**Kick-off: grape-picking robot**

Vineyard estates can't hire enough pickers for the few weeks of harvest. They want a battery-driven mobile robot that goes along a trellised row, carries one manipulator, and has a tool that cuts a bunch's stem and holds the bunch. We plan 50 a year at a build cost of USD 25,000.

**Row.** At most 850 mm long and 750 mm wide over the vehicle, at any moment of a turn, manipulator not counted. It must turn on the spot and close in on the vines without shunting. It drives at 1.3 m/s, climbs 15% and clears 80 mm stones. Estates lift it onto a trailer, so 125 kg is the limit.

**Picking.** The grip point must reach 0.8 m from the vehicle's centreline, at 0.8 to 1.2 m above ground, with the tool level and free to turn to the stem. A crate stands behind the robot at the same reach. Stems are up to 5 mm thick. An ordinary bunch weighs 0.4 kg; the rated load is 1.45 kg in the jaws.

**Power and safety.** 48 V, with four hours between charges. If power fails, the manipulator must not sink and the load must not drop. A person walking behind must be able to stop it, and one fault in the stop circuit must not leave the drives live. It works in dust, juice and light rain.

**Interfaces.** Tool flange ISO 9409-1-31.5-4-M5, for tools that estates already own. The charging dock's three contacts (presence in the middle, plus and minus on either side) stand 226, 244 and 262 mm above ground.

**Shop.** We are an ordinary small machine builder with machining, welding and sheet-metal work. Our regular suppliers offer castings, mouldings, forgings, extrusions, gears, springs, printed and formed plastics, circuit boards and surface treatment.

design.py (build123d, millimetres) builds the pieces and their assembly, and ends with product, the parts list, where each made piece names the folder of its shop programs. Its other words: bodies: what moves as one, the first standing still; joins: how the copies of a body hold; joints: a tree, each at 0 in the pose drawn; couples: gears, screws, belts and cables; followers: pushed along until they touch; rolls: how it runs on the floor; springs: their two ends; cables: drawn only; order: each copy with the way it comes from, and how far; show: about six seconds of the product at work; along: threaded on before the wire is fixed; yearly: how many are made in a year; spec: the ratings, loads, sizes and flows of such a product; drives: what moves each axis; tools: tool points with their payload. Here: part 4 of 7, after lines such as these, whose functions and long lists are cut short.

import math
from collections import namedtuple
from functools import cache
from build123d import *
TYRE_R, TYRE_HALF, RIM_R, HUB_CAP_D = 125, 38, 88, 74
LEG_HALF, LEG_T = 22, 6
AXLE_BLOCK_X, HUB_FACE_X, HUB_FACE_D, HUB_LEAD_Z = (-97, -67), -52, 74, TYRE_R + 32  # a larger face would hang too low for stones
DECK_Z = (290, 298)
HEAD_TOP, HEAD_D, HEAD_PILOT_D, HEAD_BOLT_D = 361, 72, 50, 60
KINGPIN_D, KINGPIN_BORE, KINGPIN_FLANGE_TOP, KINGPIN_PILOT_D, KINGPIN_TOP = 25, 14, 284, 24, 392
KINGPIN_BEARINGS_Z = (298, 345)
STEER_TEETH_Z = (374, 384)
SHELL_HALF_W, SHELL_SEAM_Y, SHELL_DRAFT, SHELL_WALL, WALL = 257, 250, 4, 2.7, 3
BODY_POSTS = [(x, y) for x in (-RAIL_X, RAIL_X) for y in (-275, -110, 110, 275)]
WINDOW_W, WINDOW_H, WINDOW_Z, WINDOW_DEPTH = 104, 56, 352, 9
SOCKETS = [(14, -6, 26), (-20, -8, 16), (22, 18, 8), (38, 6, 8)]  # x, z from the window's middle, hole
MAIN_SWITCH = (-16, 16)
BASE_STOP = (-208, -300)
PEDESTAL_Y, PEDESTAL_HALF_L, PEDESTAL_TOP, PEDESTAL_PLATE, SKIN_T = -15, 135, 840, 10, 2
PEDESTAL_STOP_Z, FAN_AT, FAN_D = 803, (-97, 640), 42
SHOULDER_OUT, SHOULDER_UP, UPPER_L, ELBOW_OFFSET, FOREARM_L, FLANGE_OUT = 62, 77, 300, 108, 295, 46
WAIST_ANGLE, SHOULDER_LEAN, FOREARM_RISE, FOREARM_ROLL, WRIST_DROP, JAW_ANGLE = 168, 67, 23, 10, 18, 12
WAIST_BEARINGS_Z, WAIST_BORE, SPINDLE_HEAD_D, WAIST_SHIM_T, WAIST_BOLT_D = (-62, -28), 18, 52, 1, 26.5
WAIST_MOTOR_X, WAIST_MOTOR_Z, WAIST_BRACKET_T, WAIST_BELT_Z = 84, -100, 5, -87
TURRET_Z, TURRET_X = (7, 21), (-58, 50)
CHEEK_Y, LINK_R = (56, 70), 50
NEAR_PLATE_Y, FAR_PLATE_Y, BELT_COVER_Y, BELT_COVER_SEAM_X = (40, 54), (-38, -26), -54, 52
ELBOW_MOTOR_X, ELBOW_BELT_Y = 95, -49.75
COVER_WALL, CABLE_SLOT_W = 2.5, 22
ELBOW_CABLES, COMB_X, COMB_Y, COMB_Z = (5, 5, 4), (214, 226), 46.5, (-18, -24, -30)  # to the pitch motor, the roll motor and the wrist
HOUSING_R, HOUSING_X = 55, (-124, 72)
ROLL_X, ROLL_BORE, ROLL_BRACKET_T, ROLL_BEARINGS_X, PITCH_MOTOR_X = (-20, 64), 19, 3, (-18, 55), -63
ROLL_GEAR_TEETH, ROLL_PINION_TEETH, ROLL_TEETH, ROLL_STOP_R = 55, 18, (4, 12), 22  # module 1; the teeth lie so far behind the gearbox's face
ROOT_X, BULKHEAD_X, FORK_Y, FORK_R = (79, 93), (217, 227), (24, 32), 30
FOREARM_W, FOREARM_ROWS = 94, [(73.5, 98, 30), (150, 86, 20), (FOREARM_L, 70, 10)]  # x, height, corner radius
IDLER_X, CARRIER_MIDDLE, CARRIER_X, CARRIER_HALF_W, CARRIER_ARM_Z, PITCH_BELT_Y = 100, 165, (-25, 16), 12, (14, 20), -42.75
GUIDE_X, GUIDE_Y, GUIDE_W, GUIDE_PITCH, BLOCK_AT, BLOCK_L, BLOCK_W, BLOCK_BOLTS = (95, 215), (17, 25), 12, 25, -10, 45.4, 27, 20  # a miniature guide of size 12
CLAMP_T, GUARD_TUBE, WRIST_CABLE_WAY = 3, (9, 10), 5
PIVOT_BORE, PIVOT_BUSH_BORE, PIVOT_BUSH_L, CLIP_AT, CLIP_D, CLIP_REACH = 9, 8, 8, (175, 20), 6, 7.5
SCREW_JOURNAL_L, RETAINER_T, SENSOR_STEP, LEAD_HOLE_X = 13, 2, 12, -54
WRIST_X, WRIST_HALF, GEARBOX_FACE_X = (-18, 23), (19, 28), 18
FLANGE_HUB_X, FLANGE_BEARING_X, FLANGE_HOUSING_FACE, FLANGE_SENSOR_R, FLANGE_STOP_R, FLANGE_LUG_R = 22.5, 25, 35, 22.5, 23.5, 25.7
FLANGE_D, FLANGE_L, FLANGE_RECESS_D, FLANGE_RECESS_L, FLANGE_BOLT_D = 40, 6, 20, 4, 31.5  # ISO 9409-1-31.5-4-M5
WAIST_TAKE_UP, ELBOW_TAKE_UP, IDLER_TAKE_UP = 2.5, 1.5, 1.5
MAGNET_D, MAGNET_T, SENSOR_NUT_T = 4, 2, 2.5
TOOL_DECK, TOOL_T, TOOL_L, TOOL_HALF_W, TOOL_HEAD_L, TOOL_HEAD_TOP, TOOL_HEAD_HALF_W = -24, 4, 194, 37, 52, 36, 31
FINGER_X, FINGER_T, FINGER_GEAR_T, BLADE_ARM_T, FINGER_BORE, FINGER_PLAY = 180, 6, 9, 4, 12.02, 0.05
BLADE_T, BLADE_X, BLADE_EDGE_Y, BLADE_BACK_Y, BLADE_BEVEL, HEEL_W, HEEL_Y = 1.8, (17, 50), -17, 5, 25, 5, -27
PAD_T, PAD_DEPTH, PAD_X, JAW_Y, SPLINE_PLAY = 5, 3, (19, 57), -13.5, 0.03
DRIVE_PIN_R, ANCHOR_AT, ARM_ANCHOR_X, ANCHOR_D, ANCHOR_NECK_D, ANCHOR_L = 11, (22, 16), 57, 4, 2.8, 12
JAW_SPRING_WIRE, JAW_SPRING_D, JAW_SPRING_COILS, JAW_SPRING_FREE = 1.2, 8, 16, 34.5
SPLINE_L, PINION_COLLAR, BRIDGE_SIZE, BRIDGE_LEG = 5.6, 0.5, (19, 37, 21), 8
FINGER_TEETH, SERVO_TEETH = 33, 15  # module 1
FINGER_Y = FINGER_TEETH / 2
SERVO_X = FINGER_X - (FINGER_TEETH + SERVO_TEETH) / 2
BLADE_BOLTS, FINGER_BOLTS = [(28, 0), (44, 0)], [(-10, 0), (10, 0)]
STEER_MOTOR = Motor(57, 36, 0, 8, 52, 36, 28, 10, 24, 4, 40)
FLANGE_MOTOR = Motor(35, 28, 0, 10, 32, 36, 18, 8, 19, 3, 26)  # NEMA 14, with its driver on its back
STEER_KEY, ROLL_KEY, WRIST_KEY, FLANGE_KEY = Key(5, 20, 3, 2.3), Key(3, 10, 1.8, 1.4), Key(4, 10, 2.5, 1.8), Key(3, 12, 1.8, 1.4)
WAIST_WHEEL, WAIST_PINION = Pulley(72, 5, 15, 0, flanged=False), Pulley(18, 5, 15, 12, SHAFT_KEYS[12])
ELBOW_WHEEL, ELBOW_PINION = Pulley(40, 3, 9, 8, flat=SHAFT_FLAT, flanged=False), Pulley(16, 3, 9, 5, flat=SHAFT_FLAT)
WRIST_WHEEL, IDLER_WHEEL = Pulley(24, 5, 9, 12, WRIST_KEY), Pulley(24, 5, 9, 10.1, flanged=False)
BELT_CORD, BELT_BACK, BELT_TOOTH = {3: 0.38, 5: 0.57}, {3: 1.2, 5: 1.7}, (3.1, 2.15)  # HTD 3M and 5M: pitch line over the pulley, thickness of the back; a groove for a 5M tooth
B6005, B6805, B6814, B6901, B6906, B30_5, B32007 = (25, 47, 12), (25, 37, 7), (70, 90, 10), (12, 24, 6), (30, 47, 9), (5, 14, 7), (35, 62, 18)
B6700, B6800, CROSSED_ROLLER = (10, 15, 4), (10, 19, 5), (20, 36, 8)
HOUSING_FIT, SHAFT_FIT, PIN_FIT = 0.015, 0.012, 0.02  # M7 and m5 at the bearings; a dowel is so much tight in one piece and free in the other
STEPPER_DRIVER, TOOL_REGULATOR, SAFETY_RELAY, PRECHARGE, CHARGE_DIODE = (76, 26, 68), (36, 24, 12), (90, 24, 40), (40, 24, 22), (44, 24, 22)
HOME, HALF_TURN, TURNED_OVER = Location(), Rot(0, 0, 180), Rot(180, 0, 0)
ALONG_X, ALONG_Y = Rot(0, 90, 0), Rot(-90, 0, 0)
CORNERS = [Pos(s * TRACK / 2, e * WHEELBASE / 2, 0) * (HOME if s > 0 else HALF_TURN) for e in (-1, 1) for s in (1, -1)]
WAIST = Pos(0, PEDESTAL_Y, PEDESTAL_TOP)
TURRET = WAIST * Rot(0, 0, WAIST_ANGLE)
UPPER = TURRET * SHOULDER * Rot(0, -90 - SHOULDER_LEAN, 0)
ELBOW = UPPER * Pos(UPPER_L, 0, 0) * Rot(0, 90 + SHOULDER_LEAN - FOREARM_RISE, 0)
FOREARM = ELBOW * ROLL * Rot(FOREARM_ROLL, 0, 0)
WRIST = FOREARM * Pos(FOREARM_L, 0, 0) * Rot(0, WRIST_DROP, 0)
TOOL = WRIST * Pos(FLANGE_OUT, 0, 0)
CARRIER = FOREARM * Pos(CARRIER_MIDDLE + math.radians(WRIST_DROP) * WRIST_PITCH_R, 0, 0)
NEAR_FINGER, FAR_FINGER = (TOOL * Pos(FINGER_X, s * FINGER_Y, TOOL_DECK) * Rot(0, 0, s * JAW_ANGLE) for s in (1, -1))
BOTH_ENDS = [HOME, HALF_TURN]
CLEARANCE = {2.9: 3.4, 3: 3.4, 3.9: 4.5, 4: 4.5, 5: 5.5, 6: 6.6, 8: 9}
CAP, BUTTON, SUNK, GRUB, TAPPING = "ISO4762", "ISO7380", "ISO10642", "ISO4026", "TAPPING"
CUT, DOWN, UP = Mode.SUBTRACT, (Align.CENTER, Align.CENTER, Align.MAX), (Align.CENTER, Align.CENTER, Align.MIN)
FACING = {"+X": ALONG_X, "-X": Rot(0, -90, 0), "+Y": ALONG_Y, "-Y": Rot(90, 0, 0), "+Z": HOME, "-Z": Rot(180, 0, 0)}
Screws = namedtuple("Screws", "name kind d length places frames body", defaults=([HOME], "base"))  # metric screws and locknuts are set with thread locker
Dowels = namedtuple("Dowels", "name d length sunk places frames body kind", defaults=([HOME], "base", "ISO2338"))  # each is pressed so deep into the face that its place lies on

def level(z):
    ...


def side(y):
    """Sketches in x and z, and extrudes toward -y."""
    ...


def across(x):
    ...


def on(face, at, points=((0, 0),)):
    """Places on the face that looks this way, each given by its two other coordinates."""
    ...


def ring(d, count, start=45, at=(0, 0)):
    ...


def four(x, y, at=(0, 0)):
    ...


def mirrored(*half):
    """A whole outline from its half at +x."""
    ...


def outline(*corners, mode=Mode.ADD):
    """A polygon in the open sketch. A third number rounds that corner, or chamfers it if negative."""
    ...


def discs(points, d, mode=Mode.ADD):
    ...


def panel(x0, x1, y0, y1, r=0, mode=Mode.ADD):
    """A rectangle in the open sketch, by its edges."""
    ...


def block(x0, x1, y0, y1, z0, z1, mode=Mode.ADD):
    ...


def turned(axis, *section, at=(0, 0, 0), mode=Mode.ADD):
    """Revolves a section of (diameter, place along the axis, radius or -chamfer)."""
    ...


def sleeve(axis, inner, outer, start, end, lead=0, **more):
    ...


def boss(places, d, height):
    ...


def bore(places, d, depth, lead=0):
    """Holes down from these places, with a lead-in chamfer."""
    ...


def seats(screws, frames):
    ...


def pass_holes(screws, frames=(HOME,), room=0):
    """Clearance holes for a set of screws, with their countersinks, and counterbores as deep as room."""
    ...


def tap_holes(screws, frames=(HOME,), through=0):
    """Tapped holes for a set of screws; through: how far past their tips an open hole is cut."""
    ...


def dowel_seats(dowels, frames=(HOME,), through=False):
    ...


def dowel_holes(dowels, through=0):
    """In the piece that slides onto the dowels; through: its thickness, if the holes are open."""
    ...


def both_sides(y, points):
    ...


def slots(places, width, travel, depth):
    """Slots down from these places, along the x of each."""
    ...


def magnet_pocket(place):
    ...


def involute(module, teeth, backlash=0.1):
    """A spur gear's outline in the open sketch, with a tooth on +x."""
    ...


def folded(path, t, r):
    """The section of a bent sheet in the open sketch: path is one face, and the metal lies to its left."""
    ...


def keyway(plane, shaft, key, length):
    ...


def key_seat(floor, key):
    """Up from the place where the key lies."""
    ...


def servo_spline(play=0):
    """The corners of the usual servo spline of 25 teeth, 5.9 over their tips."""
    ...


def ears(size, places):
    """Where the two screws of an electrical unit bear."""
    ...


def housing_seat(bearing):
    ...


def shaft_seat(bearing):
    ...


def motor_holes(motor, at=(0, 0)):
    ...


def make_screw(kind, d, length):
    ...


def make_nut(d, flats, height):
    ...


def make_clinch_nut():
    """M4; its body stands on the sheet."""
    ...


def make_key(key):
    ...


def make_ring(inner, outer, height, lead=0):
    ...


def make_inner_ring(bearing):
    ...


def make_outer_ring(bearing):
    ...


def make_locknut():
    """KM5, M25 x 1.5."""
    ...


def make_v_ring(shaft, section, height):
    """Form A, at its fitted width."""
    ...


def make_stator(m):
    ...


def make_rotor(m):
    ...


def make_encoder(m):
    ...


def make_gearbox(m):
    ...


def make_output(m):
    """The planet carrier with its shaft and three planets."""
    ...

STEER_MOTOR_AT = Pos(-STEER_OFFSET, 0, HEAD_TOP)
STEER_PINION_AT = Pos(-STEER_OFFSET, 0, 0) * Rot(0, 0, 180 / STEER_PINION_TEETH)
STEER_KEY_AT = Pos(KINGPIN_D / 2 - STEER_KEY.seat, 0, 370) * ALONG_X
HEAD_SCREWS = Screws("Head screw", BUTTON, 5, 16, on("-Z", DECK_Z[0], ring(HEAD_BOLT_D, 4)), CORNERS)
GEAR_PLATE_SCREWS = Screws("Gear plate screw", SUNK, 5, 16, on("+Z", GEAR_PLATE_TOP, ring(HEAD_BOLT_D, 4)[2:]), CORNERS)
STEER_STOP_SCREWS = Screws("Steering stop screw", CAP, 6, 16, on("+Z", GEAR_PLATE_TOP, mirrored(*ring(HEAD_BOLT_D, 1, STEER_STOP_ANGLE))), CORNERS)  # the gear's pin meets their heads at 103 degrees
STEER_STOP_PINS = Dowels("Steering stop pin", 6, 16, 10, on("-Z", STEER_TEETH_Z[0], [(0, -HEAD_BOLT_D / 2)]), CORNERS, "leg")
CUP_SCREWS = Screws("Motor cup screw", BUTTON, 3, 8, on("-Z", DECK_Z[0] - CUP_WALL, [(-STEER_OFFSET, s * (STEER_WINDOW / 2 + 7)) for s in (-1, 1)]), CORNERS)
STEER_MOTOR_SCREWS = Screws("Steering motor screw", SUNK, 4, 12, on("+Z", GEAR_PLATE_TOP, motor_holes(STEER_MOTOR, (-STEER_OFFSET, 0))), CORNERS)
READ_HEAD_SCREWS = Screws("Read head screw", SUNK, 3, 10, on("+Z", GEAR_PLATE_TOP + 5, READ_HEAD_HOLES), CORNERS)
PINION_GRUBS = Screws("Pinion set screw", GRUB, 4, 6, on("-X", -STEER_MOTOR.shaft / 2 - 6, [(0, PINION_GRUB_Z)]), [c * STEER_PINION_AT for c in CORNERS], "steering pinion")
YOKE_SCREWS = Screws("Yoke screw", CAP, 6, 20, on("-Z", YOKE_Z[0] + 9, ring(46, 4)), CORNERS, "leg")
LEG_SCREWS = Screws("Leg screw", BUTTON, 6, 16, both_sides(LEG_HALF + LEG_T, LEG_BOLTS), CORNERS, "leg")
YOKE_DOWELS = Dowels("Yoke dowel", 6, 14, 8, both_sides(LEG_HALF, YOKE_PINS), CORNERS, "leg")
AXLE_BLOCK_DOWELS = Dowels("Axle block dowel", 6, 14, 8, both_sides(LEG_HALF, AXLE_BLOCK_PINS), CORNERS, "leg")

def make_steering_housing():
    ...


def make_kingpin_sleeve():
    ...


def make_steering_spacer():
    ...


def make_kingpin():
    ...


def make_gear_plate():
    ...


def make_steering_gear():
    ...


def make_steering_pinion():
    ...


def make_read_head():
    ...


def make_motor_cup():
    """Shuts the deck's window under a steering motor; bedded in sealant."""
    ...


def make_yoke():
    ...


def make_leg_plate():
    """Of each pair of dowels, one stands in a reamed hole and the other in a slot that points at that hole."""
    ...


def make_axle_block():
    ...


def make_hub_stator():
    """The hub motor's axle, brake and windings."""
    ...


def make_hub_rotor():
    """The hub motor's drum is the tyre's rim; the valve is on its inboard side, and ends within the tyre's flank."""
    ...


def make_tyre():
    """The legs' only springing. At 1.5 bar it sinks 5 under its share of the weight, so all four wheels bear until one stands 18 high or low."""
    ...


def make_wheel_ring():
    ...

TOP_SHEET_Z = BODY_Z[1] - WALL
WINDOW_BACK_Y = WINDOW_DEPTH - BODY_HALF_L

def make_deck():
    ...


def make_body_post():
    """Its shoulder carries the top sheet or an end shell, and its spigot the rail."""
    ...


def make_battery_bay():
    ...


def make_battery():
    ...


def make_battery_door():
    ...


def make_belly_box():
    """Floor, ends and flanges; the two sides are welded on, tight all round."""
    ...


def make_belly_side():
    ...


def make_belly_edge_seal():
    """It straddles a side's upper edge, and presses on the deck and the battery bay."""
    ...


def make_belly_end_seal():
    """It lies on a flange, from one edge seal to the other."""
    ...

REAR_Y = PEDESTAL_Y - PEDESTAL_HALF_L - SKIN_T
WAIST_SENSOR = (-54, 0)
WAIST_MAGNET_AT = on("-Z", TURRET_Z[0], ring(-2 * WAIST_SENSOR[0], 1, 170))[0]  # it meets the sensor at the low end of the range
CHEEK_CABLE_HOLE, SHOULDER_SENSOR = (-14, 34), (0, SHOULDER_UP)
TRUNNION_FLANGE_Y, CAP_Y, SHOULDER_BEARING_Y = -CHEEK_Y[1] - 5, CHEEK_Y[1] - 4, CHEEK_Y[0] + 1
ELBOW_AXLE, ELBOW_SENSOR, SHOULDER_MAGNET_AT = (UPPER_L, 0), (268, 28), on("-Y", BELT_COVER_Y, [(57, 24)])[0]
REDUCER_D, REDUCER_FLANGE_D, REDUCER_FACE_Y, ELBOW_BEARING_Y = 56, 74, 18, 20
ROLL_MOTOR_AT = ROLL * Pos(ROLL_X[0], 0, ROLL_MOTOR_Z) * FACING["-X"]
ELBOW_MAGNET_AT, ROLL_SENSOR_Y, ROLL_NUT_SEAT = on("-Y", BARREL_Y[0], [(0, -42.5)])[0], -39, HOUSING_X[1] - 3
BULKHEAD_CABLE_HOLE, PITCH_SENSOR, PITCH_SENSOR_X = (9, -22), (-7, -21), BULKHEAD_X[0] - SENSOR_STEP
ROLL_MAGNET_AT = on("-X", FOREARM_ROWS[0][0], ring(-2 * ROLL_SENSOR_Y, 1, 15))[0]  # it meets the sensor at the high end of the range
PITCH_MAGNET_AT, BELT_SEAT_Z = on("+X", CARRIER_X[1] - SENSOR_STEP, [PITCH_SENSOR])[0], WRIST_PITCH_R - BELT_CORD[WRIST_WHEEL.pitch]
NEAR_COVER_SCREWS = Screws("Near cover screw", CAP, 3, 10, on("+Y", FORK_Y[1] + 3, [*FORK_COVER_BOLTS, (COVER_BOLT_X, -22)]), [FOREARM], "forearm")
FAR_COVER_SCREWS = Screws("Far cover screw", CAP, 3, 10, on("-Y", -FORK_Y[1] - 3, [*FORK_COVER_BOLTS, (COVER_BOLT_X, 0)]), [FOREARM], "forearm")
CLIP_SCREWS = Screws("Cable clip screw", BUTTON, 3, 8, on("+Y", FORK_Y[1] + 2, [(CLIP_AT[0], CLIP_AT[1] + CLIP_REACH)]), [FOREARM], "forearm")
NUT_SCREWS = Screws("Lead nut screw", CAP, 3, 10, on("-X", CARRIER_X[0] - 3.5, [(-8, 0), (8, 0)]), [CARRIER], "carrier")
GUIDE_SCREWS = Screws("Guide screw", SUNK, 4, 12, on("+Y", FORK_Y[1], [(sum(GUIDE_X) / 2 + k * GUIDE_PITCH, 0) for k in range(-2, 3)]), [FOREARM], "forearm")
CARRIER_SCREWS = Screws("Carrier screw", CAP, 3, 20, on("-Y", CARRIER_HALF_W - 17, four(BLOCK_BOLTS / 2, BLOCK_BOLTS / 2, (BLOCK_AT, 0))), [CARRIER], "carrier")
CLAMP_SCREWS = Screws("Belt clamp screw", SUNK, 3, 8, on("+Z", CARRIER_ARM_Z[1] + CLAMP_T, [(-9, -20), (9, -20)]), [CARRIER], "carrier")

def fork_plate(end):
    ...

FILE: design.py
def make_cable_clip():
    """Holds the wrist's cable 200 before its plug; that length takes the twist."""
    (x, z), face = CLIP_AT, FORK_Y[1]
    with BuildPart() as clip:
        with BuildSketch(across(x)):
            discs([(face + CLIP_D / 2, z)], CLIP_D)
            panel(face, face + 2, z, z + CLIP_REACH + 4)
            discs([(face + CLIP_D / 2, z)], ELBOW_CABLES[2], CUT)
        extrude(amount=4, both=True)
        pass_holes(CLIP_SCREWS)
    return clip.part


def make_far_fork():
    with BuildPart() as plate:
        fork_plate(-1)
        with BuildSketch(side(-FORK_Y[0])):  # the carrier's arm reaches through to the belt
            panel(111, 219, 12, 25, 3.5)
        extrude(amount=8, mode=CUT)
        slots(on("-Y", -FORK_Y[1], [(IDLER_X, 0)]), CLEARANCE[6], IDLER_TAKE_UP, 8)
    return plate.part


def make_guide_rail():
    with BuildPart() as rail:
        block(*GUIDE_X, *GUIDE_Y, -GUIDE_W / 2, GUIDE_W / 2)
        bore(GUIDE_SCREWS.places, GUIDE_SCREWS.d, FORK_Y[1] - GUIDE_Y[0])
    return rail.part


def make_guide_block():
    with BuildPart() as part:
        block(BLOCK_AT - BLOCK_L / 2, BLOCK_AT + BLOCK_L / 2, CARRIER_HALF_W, GUIDE_Y[1] - 3, -BLOCK_W / 2, BLOCK_W / 2)
        block(BLOCK_AT - BLOCK_L, BLOCK_AT + BLOCK_L, GUIDE_Y[0] - 0.02, GUIDE_Y[1], -GUIDE_W / 2 - 0.02, GUIDE_W / 2 + 0.02, CUT)
        bore(CARRIER_SCREWS.places, CARRIER_SCREWS.d, CARRIER_SCREWS.length + 0.5)
    return part.part


def make_carrier():
    """It rides on the guide's block, holds the lead screw's nut, and reaches through the far fork to the belt."""
    (rear, front), (low, high), w, p = CARRIER_X, CARRIER_ARM_Z, CARRIER_HALF_W, WRIST_WHEEL
    with BuildPart() as carrier:
        with BuildSketch(across(rear)):
            outline((w, -15), (w, 15), (-4, high), (-w, high), (-w, -25), (-2, -25))
            Circle(5.3, mode=CUT)
        extrude(amount=front - rear)
        block(front - SENSOR_STEP, front, -w, w, -25, -15, CUT)  # room for the home sensor
        with BuildSketch(across(-front)):
            outline((PITCH_BELT_Y, low), (-w, low), (-w, high), (PITCH_BELT_Y, high))
        extrude(amount=2 * front)
        block(-front, front, PITCH_BELT_Y, PITCH_BELT_Y + p.width + 0.5, BELT_SEAT_Z, high, CUT)
        with BuildSketch(level(high)), Locations((0, PITCH_BELT_Y)), GridLocations(p.pitch, 1, 6, 1):  # six of the belt's teeth lie in these grooves
            SlotCenterToCenter(2 * p.width, BELT_TOOTH[0], 90)
        extrude(amount=BELT_SEAT_Z - BELT_TOOTH[1] - high, mode=CUT)
        tap_holes(NUT_SCREWS)
        tap_holes(CLAMP_SCREWS, through=2)
        pass_holes(CARRIER_SCREWS, room=7)
        magnet_pocket(PITCH_MAGNET_AT)
    return carrier.part


def make_belt_clamp():
    """Presses the belt's back down by 0.2."""
    with BuildPart() as clamp:
        with BuildSketch(level(CARRIER_ARM_Z[1])):
            panel(-CARRIER_X[1], CARRIER_X[1], PITCH_BELT_Y, -10, 2)
        extrude(amount=CLAMP_T)
        pass_holes(CLAMP_SCREWS)
    return clamp.part


def make_lead_nut():
    face = CARRIER_X[0]
    with BuildPart() as nut:
        turned("X", (8, face - 3.5), (22, face - 3.5), (22, face), (10.2, face), (10.2, face + 11), (8, face + 11))
        pass_holes(NUT_SCREWS)
    return nut.part


def make_idler_stud():
    with BuildPart() as stud:
        turned("Z", (0, -0.5), (10, -0.5), (10, 10.3), (14, 10.3), (14, 10.75), (6, 10.75), (6, 25, -0.5), (0, 25))
    return stud.part


def forearm_cover(end):
    """One half of the forearm's skin; end: 1 near, -1 far."""
    screws = NEAR_COVER_SCREWS if end > 0 else FAR_COVER_SCREWS
    forms = []
    for inset in (0, COVER_WALL):
        with BuildPart() as form:
            for k, (x, height, r) in enumerate(FOREARM_ROWS):
                with BuildSketch(across(x + inset * (k == 0))):
                    RectangleRounded(FOREARM_W - 2 * inset, height - 2 * inset, r - inset)
            loft()
            with BuildSketch(across(FOREARM_L)):
                outline((-FOREARM_W / 2 + inset, 0), (FOREARM_W / 2 - inset, 0), (FOREARM_W / 2 - inset, height / 2 - inset, r - inset), (-FOREARM_W / 2 + inset, height / 2 - inset, r - inset))
            revolve(axis=Axis((FOREARM_L, 0, 0), (0, 1, 0)), revolution_arc=180)
        forms.append(form.part)
    with BuildPart() as cover:
        add(forms[0])
        add(forms[1], mode=CUT)
        block(0, 400, end * 0.1, -end * 60, -60, 60, CUT)
        block(BULKHEAD_X[1] + 1, 400, -FORK_Y[0] - 2, FORK_Y[0] + 2, -60, 60, CUT)
        bore(on("-X", FOREARM_ROWS[0][0]), 58, COVER_WALL + 1)
        boss([p * Pos(0, 0, -3) for p in screws.places], 10, FOREARM_W / 2 - FORK_Y[1] - 2.2)
        pass_holes(screws, room=14)
        if end > 0:
            boss([ROLL_MAGNET_AT * Pos(0, 0, -4)], 8, 2)
            magnet_pocket(ROLL_MAGNET_AT)
    return cover.part


def make_near_cover():
    return forearm_cover(1)


def make_far_cover():
    return forearm_cover(-1)


# ---------------------------------------------------------------- wrist: origin where its axes cross

FLANGE_MOTOR_AT = Pos(GEARBOX_FACE_X, 0, 0) * ALONG_X * Rot(0, 0, 90)
WRIST_SIDES, PIVOT_PILOT_D, PIVOT_D, PIVOT_FLANGE_Y = [HOME, HALF_TURN], 16, 42, WRIST_HALF[0] + 4
CABLE_FLOOR_Y, SENSOR_FLOOR_Z = FLANGE_MOTOR.gear_d / 2 - 0.5, FLANGE_SENSOR_R - 4.7
WRIST_KEY_AT = Pos(WRIST_KEY.seat - B6901[0] / 2, 37.5, 0) * FACING["-X"] * Rot(0, 0, 90)
PIVOT_SCREWS = Screws("Pivot screw", SUNK, 3, 8, on("+Y", PIVOT_FLANGE_Y, four(8.5, 14.5)), [WRIST * s for s in WRIST_SIDES], "wrist")
FLANGE_MOTOR_SCREWS = Screws("Flange motor screw", SUNK, 3, 8, on("+X", GEARBOX_FACE_X + 4, motor_holes(FLANGE_MOTOR)), [WRIST], "wrist")
FLANGE_HOUSING_SCREWS = Screws("Flange housing screw", SUNK, 3, 20, on("+X", FLANGE_HOUSING_FACE, four(15, 23)), [WRIST], "wrist")
FLANGE_STOP_PINS = Dowels("Flange stop pin", 3, 12, 7, on("+X", FLANGE_HOUSING_FACE, [(0, -FLANGE_STOP_R)]), [WRIST], "wrist")  # the flange's lug meets it at 166 degrees
FLANGE_SENSOR_AT, CIRCLIP = on("+X", FLANGE_HOUSING_FACE, [(0, FLANGE_SENSOR_R)])[0], (19, 1.2, 1.3)  # DIN 471 for a shaft of 20: groove, thickness, groove's width

def make_wrist_body():
    with BuildPart() as body:
        with BuildSketch(across(WRIST_X[0])):
            RectangleRounded(2 * WRIST_HALF[0], 2 * WRIST_HALF[1], 2)
        extrude(amount=WRIST_X[1] - WRIST_X[0])
        boss(on("+X", WRIST_X[1]), CROSSED_ROLLER[1] - 0.05, FLANGE_BEARING_X - WRIST_X[1])  # centres the housing, and clamps the bearing's outer ring
        bore(on("+X", FLANGE_BEARING_X), 33, FLANGE_BEARING_X - GEARBOX_FACE_X - 4)
        with BuildSketch(level(SENSOR_FLOOR_Z)):  # room for the home sensor and its lead
            panel(WRIST_X[0], FLANGE_BEARING_X, -5.5, 5.5)
        extrude(amount=WRIST_HALF[1], mode=CUT)
        bore(on("-X", WRIST_X[0]), FLANGE_MOTOR.gear_d + 0.3, FLANGE_MOTOR.gear_l, 0.5)
        bore(on("+X", WRIST_X[1]), FLANGE_MOTOR.pilot + 0.05, 5)
        bore(on("+Y", WRIST_HALF[0]), PIVOT_PILOT_D, 2 * WRIST_HALF[0])
        block(WRIST_X[0], 0, CABLE_FLOOR_Y, WRIST_HALF[0], -WRIST_CABLE_WAY / 2, WRIST_CABLE_WAY / 2, CUT)  # the cable's way from the hollow pivot to the motor's tail
        bore(FLANGE_MOTOR_SCREWS.places, CLEARANCE[3], 4, (2.24 * 3 - CLEARANCE[3]) / 2)
        tap_holes(PIVOT_SCREWS, WRIST_SIDES)
        tap_holes(FLANGE_HOUSING_SCREWS)
    return body.part


def make_flange_housing():
    """Holds the crossed roller bearing that carries the tool."""
    d, seat, width = CROSSED_ROLLER
    with BuildPart() as housing:
        with BuildSketch(across(WRIST_X[1])):
            RectangleRounded(2 * FORK_Y[0] - 2, 2 * WRIST_HALF[1], 4)
            Circle(seat / 2 - 2.5, mode=CUT)
        extrude(amount=FLANGE_HOUSING_FACE - WRIST_X[1])
        bore(on("-X", WRIST_X[1]), housing_seat(CROSSED_ROLLER), FLANGE_BEARING_X + width - WRIST_X[1], 0.3)
        bore([FLANGE_SENSOR_AT], 5, FLANGE_HOUSING_FACE - WRIST_X[1])
        pass_holes(FLANGE_HOUSING_SCREWS)
        dowel_seats(FLANGE_STOP_PINS)
    return housing.part


def make_circlip():
    groove, t, _ = CIRCLIP
    with BuildPart() as clip:
        with BuildSketch():
            Circle(groove / 2 + 2.6)
            Circle(groove / 2, mode=CUT)
            panel(0, groove, -1.5, 1.5, mode=CUT)
        extrude(amount=t)
    return clip.part


def pivot_blank(inside, end):
    face, d = WRIST_HALF[0], B6901[0]
    turned("Y", (inside, face - 1.2), (PIVOT_PILOT_D - 0.05, face - 1.2, -0.3), (PIVOT_PILOT_D - 0.05, face), (PIVOT_D, face, -0.3), (PIVOT_D, PIVOT_FLANGE_Y, -0.3), (15.5, PIVOT_FLANGE_Y),
           (15.5, FORK_Y[0]), (d, FORK_Y[0]), (d, end, -0.5), (inside, end, -0.5 * bool(inside)))
    pass_holes(PIVOT_SCREWS)


def make_wrist_pivot():
    """On the far side; it carries the pulley."""
    with BuildPart() as pivot:
        pivot_blank(0, 44)
        key_seat(WRIST_KEY_AT, WRIST_KEY)
    return pivot.part


def make_hollow_pivot():
    """On the near side. The wrist's cable comes in through its bore, and leaves rearward by the slot in its flange."""
    with BuildPart() as pivot:
        pivot_blank(PIVOT_BORE, FORK_Y[0] + B6901[2] + 1)
        block(-PIVOT_D, 0, CABLE_FLOOR_Y, PIVOT_FLANGE_Y, -WRIST_CABLE_WAY / 2, WRIST_CABLE_WAY / 2, CUT)
    return pivot.part


# ---------------------------------------------------------------- gripper: origin on the flange

SERVO_AT = Pos(SERVO_X, FINGER_Y, TOOL_DECK - TOOL_T)
SERVO_PINION_AT = Pos(SERVO_X, FINGER_Y, TOOL_DECK + FINGER_T) * Rot(0, 0, -JAW_ANGLE * FINGER_TEETH / SERVO_TEETH)
REGULATOR_AT, TOOL_SOCKET = Pos(88, 0, TOOL_DECK), (18, 12)
FINGER_PIVOTS, POST_HOLE, SPIGOT_NECK_D = [(FINGER_X, FINGER_Y), (FINGER_X, -FINGER_Y)], 6.1, 16
GEAR_TOP = FINGER_T + FINGER_GEAR_T
FINGER_STACK, FAR_GEAR = GEAR_TOP + BLADE_ARM_T, FAR_FINGER * HALF_TURN
FINGERS_AT = [NEAR_FINGER, FAR_FINGER * Pos(0, 0, FINGER_T) * TURNED_OVER]
JAW_SPRING_Z, ANCHOR_NECK_AT, HOOK_REACH = FINGER_T + FINGER_GEAR_T / 2, BLADE_ARM_T + FINGER_GEAR_T / 2, ANCHOR_NECK_D / 2 + JAW_SPRING_WIRE  # each hook goes round an anchor's neck
SPRING_ENDS = [(at * Pos(ANCHOR_AT[0], s * ANCHOR_AT[1], JAW_SPRING_Z), at * Pos(ARM_ANCHOR_X, 0, JAW_SPRING_Z) * TURNED_OVER) for at, s in ((NEAR_FINGER, 1), (FAR_FINGER, -1))]
JAW_SPRING_L = round(math.dist(ANCHOR_AT, (ARM_ANCHOR_X, 0)) + 2 * HOOK_REACH, 2)
JAW_SPRINGS_AT = [Location(Plane(a.position, Plane(TOOL).z_dir.cross(b.position - a.position), b.position - a.position)) * Pos(0, 0, -HOOK_REACH) for a, b in SPRING_ENDS]
PINION_L, BRIDGE_BEARING_AT = FINGER_GEAR_T + PINION_COLLAR + B6700[2], SERVO_PINION_AT * Pos(0, 0, FINGER_GEAR_T + PINION_COLLAR)
FLANGE_BACK_X, COVER_BAR_T = FLANGE_HOUSING_FACE + 1 - FLANGE_OUT, 8
FLANGE_MAGNET_AT, COVER_BAR_Y = on("-X", FLANGE_BACK_X, [(0, FLANGE_SENSOR_R)])[0], TOOL_HEAD_HALF_W - 2 - COVER_BAR_T / 2
TOOL_SCREWS = Screws("Tool screw", BUTTON, 5, 12, on("+X", TOOL_T, ring(FLANGE_BOLT_D, 4)), [TOOL], "tool")
TOOL_DOWELS = Dowels("Tool dowel", 5, 10, TOOL_T, on("-X", 0, [(0, FLANGE_BOLT_D / 2)]), [TOOL], "tool")
SERVO_SCREWS = Screws("Servo screw", BUTTON, 3, 6, [SERVO_AT * p for p in on("-Z", -2.5, four(24, 5, (-10, 0)))], [TOOL], "tool")
REGULATOR_SCREWS = Screws("Regulator screw", BUTTON, 3, 6, ears(TOOL_REGULATOR, [REGULATOR_AT]), [TOOL], "tool")
TOOL_COVER_SCREWS = Screws("Tool cover screw", TAPPING, 2.9, 13, on("-Z", TOOL_DECK - TOOL_T, [(112, -31), (112, 31)]), [TOOL], "tool")
COVER_BAR_SCREWS = Screws("Cover bar screw", BUTTON, 3, 10, on("-Z", TOOL_DECK - TOOL_T, four(4, COVER_BAR_Y, (33, 0))), [TOOL], "tool")
TOOL_HEAD_SCREWS = Screws("Tool head screw", BUTTON, 3, 8, both_sides(TOOL_HEAD_HALF_W, [(13, -11), (41, -11)]), [TOOL], "tool")
NEAR_GEAR_SCREWS, FAR_GEAR_SCREWS = (Screws(f"{which} gear screw", SUNK, 3, 12, on("-Z", FINGER_T, FINGER_BOLTS), [at], f"{which.lower()} blade") for which, at in (("Near", NEAR_FINGER), ("Far", FAR_FINGER)))
NEAR_BLADE_SCREWS = Screws("Near blade screw", BUTTON, 3, 6, on("+Z", FINGER_STACK + BLADE_T, BLADE_BOLTS), [NEAR_FINGER], "near blade")
FAR_BLADE_SCREWS = Screws("Far blade screw", BUTTON, 3, 8, on("+Z", FINGER_STACK + 2 * BLADE_T, BLADE_BOLTS), [FAR_FINGER], "far blade")
DRIVE_PINS = Dowels("Drive pin", 3, 14, FINGER_GEAR_T, on("-Z", FINGER_T, [(0, -DRIVE_PIN_R)]), [NEAR_FINGER, FAR_GEAR], ["near blade", "far blade"], "coiled spring pin ISO 8750")
POST_SCREWS = Screws("Finger post screw", BUTTON, 6, 12, on("-Z", TOOL_DECK - TOOL_T, FINGER_PIVOTS), [TOOL], "tool")
SPLINE_SCREWS = Screws("Spline screw", BUTTON, 3, 12, on("+Z", PINION_L + 0.5), [TOOL * SERVO_PINION_AT], "servo output")
BRIDGE_SCREWS = Screws("Bridge screw", BUTTON, 3, 10, on("-Z", TOOL_DECK - TOOL_T, four(5.5, (BRIDGE_SIZE[1] - BRIDGE_LEG) / 2, (SERVO_X, FINGER_Y))), [TOOL], "tool")


def make_tool_flange():
    """Its lug carries the home magnet and meets the stop pin."""
    (d, _, width), (groove, _, slot), shaft = CROSSED_ROLLER, CIRCLIP, FLANGE_MOTOR.shaft + 0.02
    seat, end, journal = FLANGE_BEARING_X - FLANGE_OUT, FLANGE_HUB_X - FLANGE_OUT, shaft_seat(CROSSED_ROLLER)
    with BuildPart() as flange:
        with BuildSketch(across(FLANGE_BACK_X)) as collar:
            Circle(FLANGE_D / 2 + 1)
            panel(-4, 4, 0, FLANGE_LUG_R, 2)
            fillet([v for v in collar.vertices() if abs(v.X) > 3.9 and 15 < v.Y < FLANGE_D / 2 + 1], 2.1)
        extrude(amount=-FLANGE_L - FLANGE_BACK_X)
        turned("X", (0, end), (journal, end, -0.3), (journal, seat - slot), (groove, seat - slot), (groove, seat), (journal, seat), (journal, seat + width), (d + 5, seat + width),
               (d + 5, FLANGE_BACK_X), (FLANGE_D - 0.02, FLANGE_BACK_X), (FLANGE_D - 0.02, 0, -0.5), (0, 0))
        bore(on("+X", 0), FLANGE_RECESS_D + 0.01, FLANGE_RECESS_L, 0.5)
        bore(on("-X", end), shaft, -end, 0.3)
        keyway(across(end), FLANGE_MOTOR.shaft, FLANGE_KEY, -end)
        tap_holes(TOOL_SCREWS, through=2)
        dowel_holes(TOOL_DOWELS, -FLANGE_BACK_X)
        magnet_pocket(FLANGE_MAGNET_AT)
    return flange.part


def make_tool_spigot():
    """Pressed into the bracket, it centres the gripper in the flange's recess."""
    head, neck = FLANGE_RECESS_D - 0.02, SPIGOT_NECK_D + PIN_FIT
    with BuildPart() as spigot:
        turned("X", (0, 0.5 - FLANGE_RECESS_L), (head, 0.5 - FLANGE_RECESS_L, -0.5), (head, 0), (neck, 0), (neck, TOOL_T, -0.5), (0, TOOL_T))
    return spigot.part


def make_tool_bracket():
    under = TOOL_DECK - TOOL_T
    with BuildPart() as bracket:
        with BuildSketch(side(0)):
            folded([(0, 22), (0, under), (TOOL_L, under)], TOOL_T, TOOL_T)
        extrude(amount=TOOL_HALF_W, both=True)
        with BuildSketch(level(under - 1)):
            outline(*((x, y, r) for y, x, r in mirrored((23, -1, 0), (23, 12, 0), (TOOL_HALF_W, TOOL_HEAD_L, 0), (TOOL_HALF_W, TOOL_L, 12))))
            with Locations((SERVO_X - 10, FINGER_Y)):
                Rectangle(40.6, 20.6, mode=CUT)
        extrude(amount=60, mode=Mode.INTERSECT)
        for screws in (TOOL_SCREWS, TOOL_COVER_SCREWS, COVER_BAR_SCREWS, BRIDGE_SCREWS):
            pass_holes(screws)
        bore(on("-X", 0), SPIGOT_NECK_D, TOOL_T)
        dowel_seats(TOOL_DOWELS, through=True)
        bore(POST_SCREWS.places, POST_HOLE, TOOL_T)
        for screws in (SERVO_SCREWS, REGULATOR_SCREWS):
            tap_holes(screws, through=2)
    return bracket.part


def make_tool_cover():
    wall, lid = 2, TOOL_DECK + 25.5
    with BuildPart() as cover:
        for inset, mode in ((0, Mode.ADD), (wall, CUT)):
            with BuildSketch(across(0.5 - inset)):
                outline(*mirrored((TOOL_HEAD_HALF_W - inset, TOOL_DECK - inset), (TOOL_HEAD_HALF_W - inset, TOOL_HEAD_TOP - inset, 6 - inset)))
            extrude(amount=TOOL_HEAD_L - 0.5, mode=mode)
            with BuildSketch(across(TOOL_HEAD_L - 6 + inset)):
                outline(*mirrored((TOOL_HALF_W + 0.5 - inset, TOOL_DECK - inset), (TOOL_HALF_W + 0.5 - inset, lid - inset, 6 - inset)))
            extrude(amount=TOOL_L + 10 - TOOL_HEAD_L + inset, mode=mode)
        with BuildSketch(side(0)):  # room for the forearm at the ends of the wrist's range
            outline((0, 4), (9, TOOL_HEAD_TOP), (0, TOOL_HEAD_TOP))
            outline((0, -12), (0, TOOL_DECK), (4, TOOL_DECK))
        extrude(amount=TOOL_HALF_W, both=True, mode=CUT)
        block(FINGER_X - 2, TOOL_L + 10, -50, 50, TOOL_DECK, TOOL_DECK + FINGER_T + 1, CUT)
        block(FINGER_X + 8, TOOL_L + 10, -50, 50, TOOL_DECK, TOOL_DECK + GEAR_TOP + 1, CUT)  # the springs swing out here
        boss([p * Pos(0, 0, -TOOL_T) * TURNED_OVER for p in TOOL_COVER_SCREWS.places], 9.6, lid - TOOL_DECK - 4)
        tap_holes(TOOL_COVER_SCREWS)
        pass_holes(TOOL_HEAD_SCREWS)
        bore(on("+Z", TOOL_HEAD_TOP, [TOOL_SOCKET]), 8.3, wall)
    return cover.part


def make_cover_bar():
    """Takes the screws in the side of the cover's head."""
    with BuildPart() as bar:
        block(9, 45, COVER_BAR_Y - COVER_BAR_T / 2, COVER_BAR_Y + COVER_BAR_T / 2, TOOL_DECK, TOOL_DECK + 17)
        tap_holes(COVER_BAR_SCREWS)
        tap_holes(TOOL_HEAD_SCREWS, through=2)
    return bar.part


def make_tool_socket():
    with BuildPart() as socket:
        turned("Z", (0, -8), (8, -8), (8, 0), (14, 0), (14, 4), (9, 6), (6, 16), (0, 16))
    return socket.part


def make_servo():
    with BuildPart() as servo:
        with BuildSketch(level(8.5)), Locations((-10, 0)):
            RectangleRounded(40, 20, 1.5)
        extrude(amount=-38)
        with BuildSketch(), Locations((-10, 0)):
            RectangleRounded(54, 19, 2)
        extrude(amount=-2.5)
        pass_holes(SERVO_SCREWS, [SERVO_AT.inverse()])
        bore(on("+Z", 8.5), 6.1, 10)
    return servo.part


def make_servo_spline():
    """The servo's shaft."""
    with BuildPart() as shaft:
        sleeve("Z", 0, 6, -TOOL_T - FINGER_T, 0)
        with BuildSketch():
            outline(*servo_spline())
        extrude(amount=SPLINE_L)
        bore(on("+Z", SPLINE_L), 3, 8)
    return shaft.part


def make_servo_pinion():
    """Case-hardened and greased. Its journal runs in the bridge, so that the teeth's force doesn't hang on the servo's spline."""
    collar, journal = FINGER_GEAR_T + PINION_COLLAR, shaft_seat(B6700)
    with BuildPart() as pinion:
        with BuildSketch():
            involute(1, SERVO_TEETH)
        extrude(amount=FINGER_GEAR_T)
        turned("Z", (0, FINGER_GEAR_T), (11.4, FINGER_GEAR_T), (11.4, collar), (journal, collar), (journal, PINION_L, -0.3), (0, PINION_L))
        with BuildSketch():
            outline(*servo_spline(SPLINE_PLAY))
        extrude(amount=PINION_L, mode=CUT)
    return pinion.part


def make_pinion_bridge():
    """Stands over the servo's pinion, whose journal centres it before its screws are tightened."""
    (length, width, height), under = BRIDGE_SIZE, TOOL_DECK + GEAR_TOP + PINION_COLLAR
    seat = on("-Z", under, [(SERVO_X, FINGER_Y)])
    with BuildPart() as bridge:
        with BuildSketch(level(TOOL_DECK)), Locations((SERVO_X, FINGER_Y)):
            RectangleRounded(length, width, 2)
        extrude(amount=height)
        with BuildSketch(level(TOOL_DECK)), Locations((SERVO_X, FINGER_Y)):
            Rectangle(length, width - 2 * BRIDGE_LEG)
        extrude(amount=under - TOOL_DECK, mode=CUT)
        bore(seat, housing_seat(B6700), B6700[2], 0.3)
        bore(seat, B6700[1] - 1.5, height)
        tap_holes(BRIDGE_SCREWS)
    return bridge.part


def make_finger_gear():
    """Case-hardened and greased. The hardest cut puts 545 N on a tooth: 1160 MPa on its flank and 210 at the pinion's root."""
    with BuildPart() as gear:
        with BuildSketch(level(FINGER_T)):
            involute(1, FINGER_TEETH)
            Circle(FINGER_BORE / 2, mode=CUT)
        extrude(amount=FINGER_GEAR_T)
        pass_holes(NEAR_GEAR_SCREWS)
        bore(DRIVE_PINS.places, DRIVE_PINS.d, FINGER_GEAR_T)
    return gear.part


def make_finger():
    """Free on its post. A spring from its own blade arm holds its heel on the gear's pin, so it moves with the blade until its pad meets a stem, and the blade goes on alone."""
    heel, (x, y) = DRIVE_PINS.d / 2, ANCHOR_AT
    with BuildPart() as finger:
        with BuildSketch():
            Circle(DRIVE_PIN_R - heel - 0.5)
            outline((heel, JAW_Y, 1), (PAD_X[1] + 3, JAW_Y, 3), (64, -7, 2), (58, -2, 6), (x + 10, 5, 10), (x + 5, y + 4.5, 4.5), (x - 4, y + 4.5, 4.5), (-4, 7.5), (heel, 0))
            Circle(FINGER_BORE / 2, mode=CUT)
            discs([ANCHOR_AT], ANCHOR_D - PIN_FIT, CUT)
        extrude(amount=FINGER_T)
    return finger.part


def make_spring_anchor():
    """Up from the end that is pressed in."""
    low, high = ANCHOR_NECK_AT - 0.8, ANCHOR_NECK_AT + 0.8
    with BuildPart() as pin:
        turned("Z", (0, 0), (ANCHOR_D, 0, -0.4), (ANCHOR_D, low), (ANCHOR_NECK_D, low), (ANCHOR_NECK_D, high), (ANCHOR_D, high), (ANCHOR_D, ANCHOR_L, -0.4), (0, ANCHOR_L))
    return pin.part


def make_jaw_spring():
    """Pulls 46 N on a stem of 6, which gives 29 N between the pads. Both its ends turn with one blade, so it can't shut the shears when the power goes."""
    with BuildPart() as spring:
        sleeve("Z", JAW_SPRING_D - 2 * JAW_SPRING_WIRE, JAW_SPRING_D, 0, JAW_SPRING_L)
        with BuildSketch(side(0)):  # the hooks' eyes
            discs([(0, HOOK_REACH), (0, JAW_SPRING_L - HOOK_REACH)], ANCHOR_D)
        extrude(amount=JAW_SPRING_D, both=True, mode=CUT)
    return spring.part


def make_blade_arm():
    with BuildPart() as arm:
        with BuildSketch(level(GEAR_TOP)) as plan:
            Circle(13.5)
            panel(0, ARM_ANCHOR_X + 5, -BLADE_BACK_Y, BLADE_BACK_Y, 2)
            fillet([v for v in plan.vertices() if 10 < v.X < 13.4], 3)
            Circle(FINGER_BORE / 2, mode=CUT)
            discs(BLADE_BOLTS + FINGER_BOLTS, 3, CUT)
            discs([(ARM_ANCHOR_X, 0)], ANCHOR_D - PIN_FIT, CUT)
        extrude(amount=BLADE_ARM_T)
    return arm.part


def make_blade():
    """Its flat side is on top. The two heels cross at every opening: they stop a stem on the edges, and lead one edge over the other."""
    start = BLADE_X[0] + HEEL_W
    with BuildPart() as blade:
        with BuildSketch():
            outline((BLADE_X[0], HEEL_Y, 1), (start, HEEL_Y, 1), (start, BLADE_EDGE_Y), (BLADE_X[1], BLADE_EDGE_Y), (BLADE_X[1], BLADE_BACK_Y, 2), (BLADE_X[0], BLADE_BACK_Y, 2))
            discs(BLADE_BOLTS, CLEARANCE[3], CUT)
        extrude(amount=BLADE_T)
        with BuildSketch(across(start)):
            outline((BLADE_EDGE_Y, 0), (BLADE_EDGE_Y + BLADE_T / math.tan(math.radians(BLADE_BEVEL)), 0), (BLADE_EDGE_Y, BLADE_T))
        extrude(amount=BLADE_X[1], mode=CUT)
    return blade.part


def make_blade_shim():
    """Ground to a blade's thickness, it lifts the far blade so that the two flat sides touch."""
    with BuildPart() as shim:
        with BuildSketch():
            panel(*BLADE_X, -BLADE_BACK_Y, BLADE_BACK_Y, 2)
            discs(BLADE_BOLTS, CLEARANCE[3], CUT)
        extrude(amount=BLADE_T)
    return shim.part


def make_jaw_pad():
    """60 Shore A, and backed by its finger all along. It runs past both ends of the blade's edge, and has the spring's whole force on a stem before the edges are 1 into it."""
    with BuildPart() as pad:
        with BuildSketch(level((FINGER_T - PAD_T) / 2)):
            outline((PAD_X[0], JAW_Y), (PAD_X[0], JAW_Y - PAD_DEPTH, 1), (PAD_X[1] - 2, JAW_Y - PAD_DEPTH, 2), (PAD_X[1], JAW_Y))
        extrude(amount=PAD_T)
    return pad.part


def make_finger_post():
    """Faced at assembly to leave its finger, gear and arm this play."""
    d, head = FINGER_BORE - 0.05, FINGER_STACK + FINGER_PLAY
    with BuildPart() as part:
        turned("Z", (6, 0), (d, 0, -0.3), (d, head), (17, head), (17, head + 2, -0.5), (6, head + 2))
    return part.part


# ---------------------------------------------------------------- assembly

STOP_SEAL_T = 1.5
BASE_STOP_AT, PEDESTAL_STOP_AT, FAN_PLACE = Pos(*BASE_STOP, TOP_SHEET_Z + SHELL_WALL + 0.8 * STOP_SEAL_T), *on("-Y", REAR_Y, [(0, PEDESTAL_STOP_Z), FAN_AT])
SOCKETS_AT = on("-Y", WINDOW_BACK_Y, [(x, WINDOW_Z + z) for x, z, *_ in (*SOCKETS, MAIN_SWITCH)])
TOOL_SOCKET_AT, BEHIND = TOOL * Pos(*TOOL_SOCKET, TOOL_HEAD_TOP), Pos(0, 0, -WALL) * TURNED_OVER
WAIST_PINION_AT = WAIST * Pos(WAIST_MOTOR_X, 0, WAIST_BELT_Z + WAIST_PINION.width) * TURNED_OVER
ELBOW_PULLEYS_AT = [UPPER * Pos(x, ELBOW_BELT_Y, 0) * ALONG_Y for x in (ELBOW_MOTOR_X, UPPER_L)]
WRIST_PULLEY_AT, IDLER_AT = WRIST * Pos(0, PITCH_BELT_Y, 0) * ALONG_Y, FOREARM * Pos(IDLER_X, PITCH_BELT_Y, 0) * ALONG_Y
WAIST_BEARINGS_AT = [WAIST * Pos(0, 0, WAIST_BEARINGS_Z[0] + B32007[2]) * TURNED_OVER, WAIST * Pos(0, 0, WAIST_BEARINGS_Z[1])]
KINGPIN_BEARINGS_AT = [c * Pos(0, 0, z) for c in CORNERS for z in KINGPIN_BEARINGS_Z]
NEAR_SHOULDER_AT, FAR_SHOULDER_AT = (UPPER * Pos(0, y, 0) * ALONG_Y for y in (SHOULDER_BEARING_Y, FAR_PLATE_Y[0]))
NEAR_ELBOW_AT, FAR_ELBOW_AT = (ELBOW * Pos(0, y, 0) * ALONG_Y for y in (ELBOW_BEARING_Y, FAR_PLATE_Y[1] - B6906[2]))
ROLL_BEARINGS_AT = [FOREARM * Pos(x, 0, 0) * ALONG_X for x in ROLL_BEARINGS_X]
WRIST_BEARINGS_AT = [WRIST * s * Pos(0, FORK_Y[0], 0) * ALONG_Y for s in WRIST_SIDES]
SCREW_BEARING_AT = FOREARM * Pos(BULKHEAD_X[1] - B30_5[2], 0, 0) * ALONG_X
PINION_BEARING_AT, FLANGE_BEARING_AT = ELBOW * ROLL_MOTOR_AT * Pos(0, 0, ROLL_TEETH[1] + 1), WRIST * Pos(FLANGE_BEARING_X, 0, 0) * ALONG_X
HOME_SENSORS_AT = {"base": WAIST * Pos(*WAIST_SENSOR, TURRET_Z[0] - 2) * TURNED_OVER, "turret": TURRET * on("-Y", 1 - CHEEK_Y[0], [SHOULDER_SENSOR])[0],
                   "upper arm": UPPER * on("-Y", FAR_PLATE_Y[1] + 1, [ELBOW_SENSOR])[0], "elbow": ELBOW * on("-X", HOUSING_X[1], [(ROLL_SENSOR_Y, ELBOW_OFFSET)])[0],
                   "forearm": FOREARM * on("+X", PITCH_SENSOR_X, [PITCH_SENSOR])[0], "wrist": WRIST * FLANGE_SENSOR_AT * TURNED_OVER}

SENSOR_WALLS = [PEDESTAL_PLATE + TURRET_Z[0] - 2, CHEEK_Y[1] - CHEEK_Y[0] + 1, FAR_PLATE_Y[1] - FAR_PLATE_Y[0] + 1, HOUSING_X[1] - ROLL_X[1], SENSOR_STEP - SENSOR_NUT_T,
                FLANGE_HOUSING_FACE - WRIST_X[1]]  # from each sensor's face to its nut
SENSOR_NUTS_AT = [at * Pos(0, 0, wall) for at, wall in zip(HOME_SENSORS_AT.values(), SENSOR_WALLS)] + [HOME_SENSORS_AT["elbow"] * Pos(0, 0, HOUSING_X[1] - ROLL_NUT_SEAT) * TURNED_OVER]
MAGNETS_AT = {"turret": TURRET * WAIST_MAGNET_AT, "upper arm": UPPER * SHOULDER_MAGNET_AT, "elbow": ELBOW * ELBOW_MAGNET_AT, "forearm": FOREARM * ROLL_MAGNET_AT, "carrier": CARRIER * PITCH_MAGNET_AT,
              "tool": TOOL * FLANGE_MAGNET_AT}


def pulley_grub(name, pulley, at, body):
    """A set screw in a pulley's toothed rim, which keeps it from sliding along its key or flat."""
    length = 3 if pulley.teeth < 20 else 4
    return Screws(name, GRUB, 3, length, on("-X", pulley.flat - pulley.bore / 2 - length, [(0, pulley.width / 2)]), [at], body)


WAIST_GRUB = pulley_grub("Waist pinion set screw", WAIST_PINION, WAIST_PINION_AT, "waist pinion")
ELBOW_PINION_GRUB = pulley_grub("Elbow pinion set screw", ELBOW_PINION, ELBOW_PULLEYS_AT[0], "elbow rotor")
ELBOW_WHEEL_GRUB = pulley_grub("Elbow pulley set screw", ELBOW_WHEEL, ELBOW_PULLEYS_AT[1], "elbow input")
WRIST_GRUB = pulley_grub("Wrist pulley set screw", WRIST_WHEEL, WRIST_PULLEY_AT, "wrist")


def fitted(screws):
    return [at * make_screw(screws.kind, screws.d, screws.length) for at in seats(screws, screws.frames)]


def pressed(dowels):
    return [at * Pos(0, 0, -dowels.sunk) * make_ring(0, dowels.d, dowels.length, 0.1 * dowels.d) for at in seats(dowels, dowels.frames)]


def clinched(screws, grip):
    """The nuts for a set of screws, behind the sheets that these pass."""
    return [at * Pos(0, 0, -grip) * TURNED_OVER * make_clinch_nut() for at in seats(screws, screws.frames)]


def at_corners(piece, *places):
    return [c * at * piece for c in CORNERS for at in places or [HOME]]


def each(piece, places):
    return [at * piece for at in places]


if __name__ == "__main__":
    AXLE_AT = Pos(0, 0, TYRE_R)
    assembly = Compound(children=[
        HOME * make_deck(),  # Deck-1
        *at_corners(make_steering_housing()),  # Steering housing
        *at_corners(make_steering_spacer(), Pos(0, 0, KINGPIN_BEARINGS_Z[0] + B6005[2])),  # Steering spacer
        *at_corners(make_kingpin_sleeve(), Pos(0, 0, KINGPIN_BEARINGS_Z[0] + B6005[2])),  # Kingpin sleeve
        *each(make_outer_ring(B6005), KINGPIN_BEARINGS_AT),  # Kingpin bearing outer
        *each(make_inner_ring(B6005), KINGPIN_BEARINGS_AT),  # Kingpin bearing inner
        *at_corners(make_kingpin()),  # Kingpin
        *at_corners(make_v_ring(30, 4, DECK_Z[0] - KINGPIN_FLANGE_TOP), Pos(0, 0, KINGPIN_FLANGE_TOP)),  # Kingpin seal
        *at_corners(make_key(STEER_KEY), STEER_KEY_AT),  # Steering key
        *at_corners(make_gear_plate()),  # Gear plate
        *at_corners(make_steering_gear()),  # Steering gear
        *at_corners(make_ring(38.04, 46, 4), Pos(0, 0, STEER_TEETH_Z[0] - 4)),  # Encoder ring
        *at_corners(make_read_head()),  # Read head
        *at_corners(make_locknut(), Pos(0, 0, STEER_TEETH_Z[1])),  # Kingpin nut
        *at_corners(make_steering_pinion(), STEER_PINION_AT),  # Steering pinion
        *at_corners(make_gearbox(STEER_MOTOR), STEER_MOTOR_AT),  # Steering gearbox
        *at_corners(make_output(STEER_MOTOR), STEER_PINION_AT * Pos(0, 0, HEAD_TOP)),  # Steering output
        *at_corners(make_stator(STEER_MOTOR), STEER_MOTOR_AT),  # Steering stator
        *at_corners(make_rotor(STEER_MOTOR), STEER_MOTOR_AT),  # Steering rotor
        *at_corners(make_encoder(STEER_MOTOR), STEER_MOTOR_AT),  # Steering motor encoder
        *at_corners(make_motor_cup()),  # Motor cup
        *at_corners(make_yoke()),  # Yoke
        *at_corners(make_leg_plate(), *(Pos(0, s * (LEG_HALF + LEG_T / 2), 0) for s in (-1, 1))),  # Leg plate
        *at_corners(make_axle_block()),  # Axle block
        *at_corners(make_hub_stator(), AXLE_AT),  # Hub stator
        *at_corners(make_hub_rotor(), AXLE_AT),  # Hub rotor
        *at_corners(make_nut(16, 24, 8), AXLE_AT * Pos(AXLE_BLOCK_X[0], 0, 0) * FACING["-X"]),  # Axle nut
        *at_corners(make_tyre(), AXLE_AT),  # Tyre
        *at_corners(make_wheel_ring(), AXLE_AT),  # Wheel ring
        *fitted(HEAD_SCREWS),  # Head screw
        *fitted(GEAR_PLATE_SCREWS),  # Gear plate screw
        *fitted(STEER_MOTOR_SCREWS),  # Steering motor screw
        *fitted(READ_HEAD_SCREWS),  # Read head screw
        *fitted(PINION_GRUBS),  # Pinion set screw
        *fitted(YOKE_SCREWS),  # Yoke screw
        *fitted(LEG_SCREWS),  # Leg screw
        *fitted(STEER_STOP_SCREWS),  # Steering stop screw
        *fitted(CUP_SCREWS),  # Motor cup screw
        *pressed(STEER_STOP_PINS),  # Steering stop pin
        *pressed(YOKE_DOWELS),  # Yoke dowel
        *pressed(AXLE_BLOCK_DOWELS),  # Axle block dowel

        *each(make_body_post(), on("+Z", DECK_Z[1], BODY_POSTS)),  # Body post
        HOME * make_battery_bay(),  # Battery bay-1
        HOME * make_battery(),  # Battery-1
        *each(make_battery_door(), BOTH_ENDS),  # Battery door
        HOME * make_belly_box(),  # Belly box-1
        *each(make_belly_side(), BOTH_ENDS),  # Belly side
        *each(make_belly_edge_seal(), BOTH_ENDS),  # Belly edge seal
        *each(make_belly_end_seal(), BOTH_ENDS),  # Belly end seal
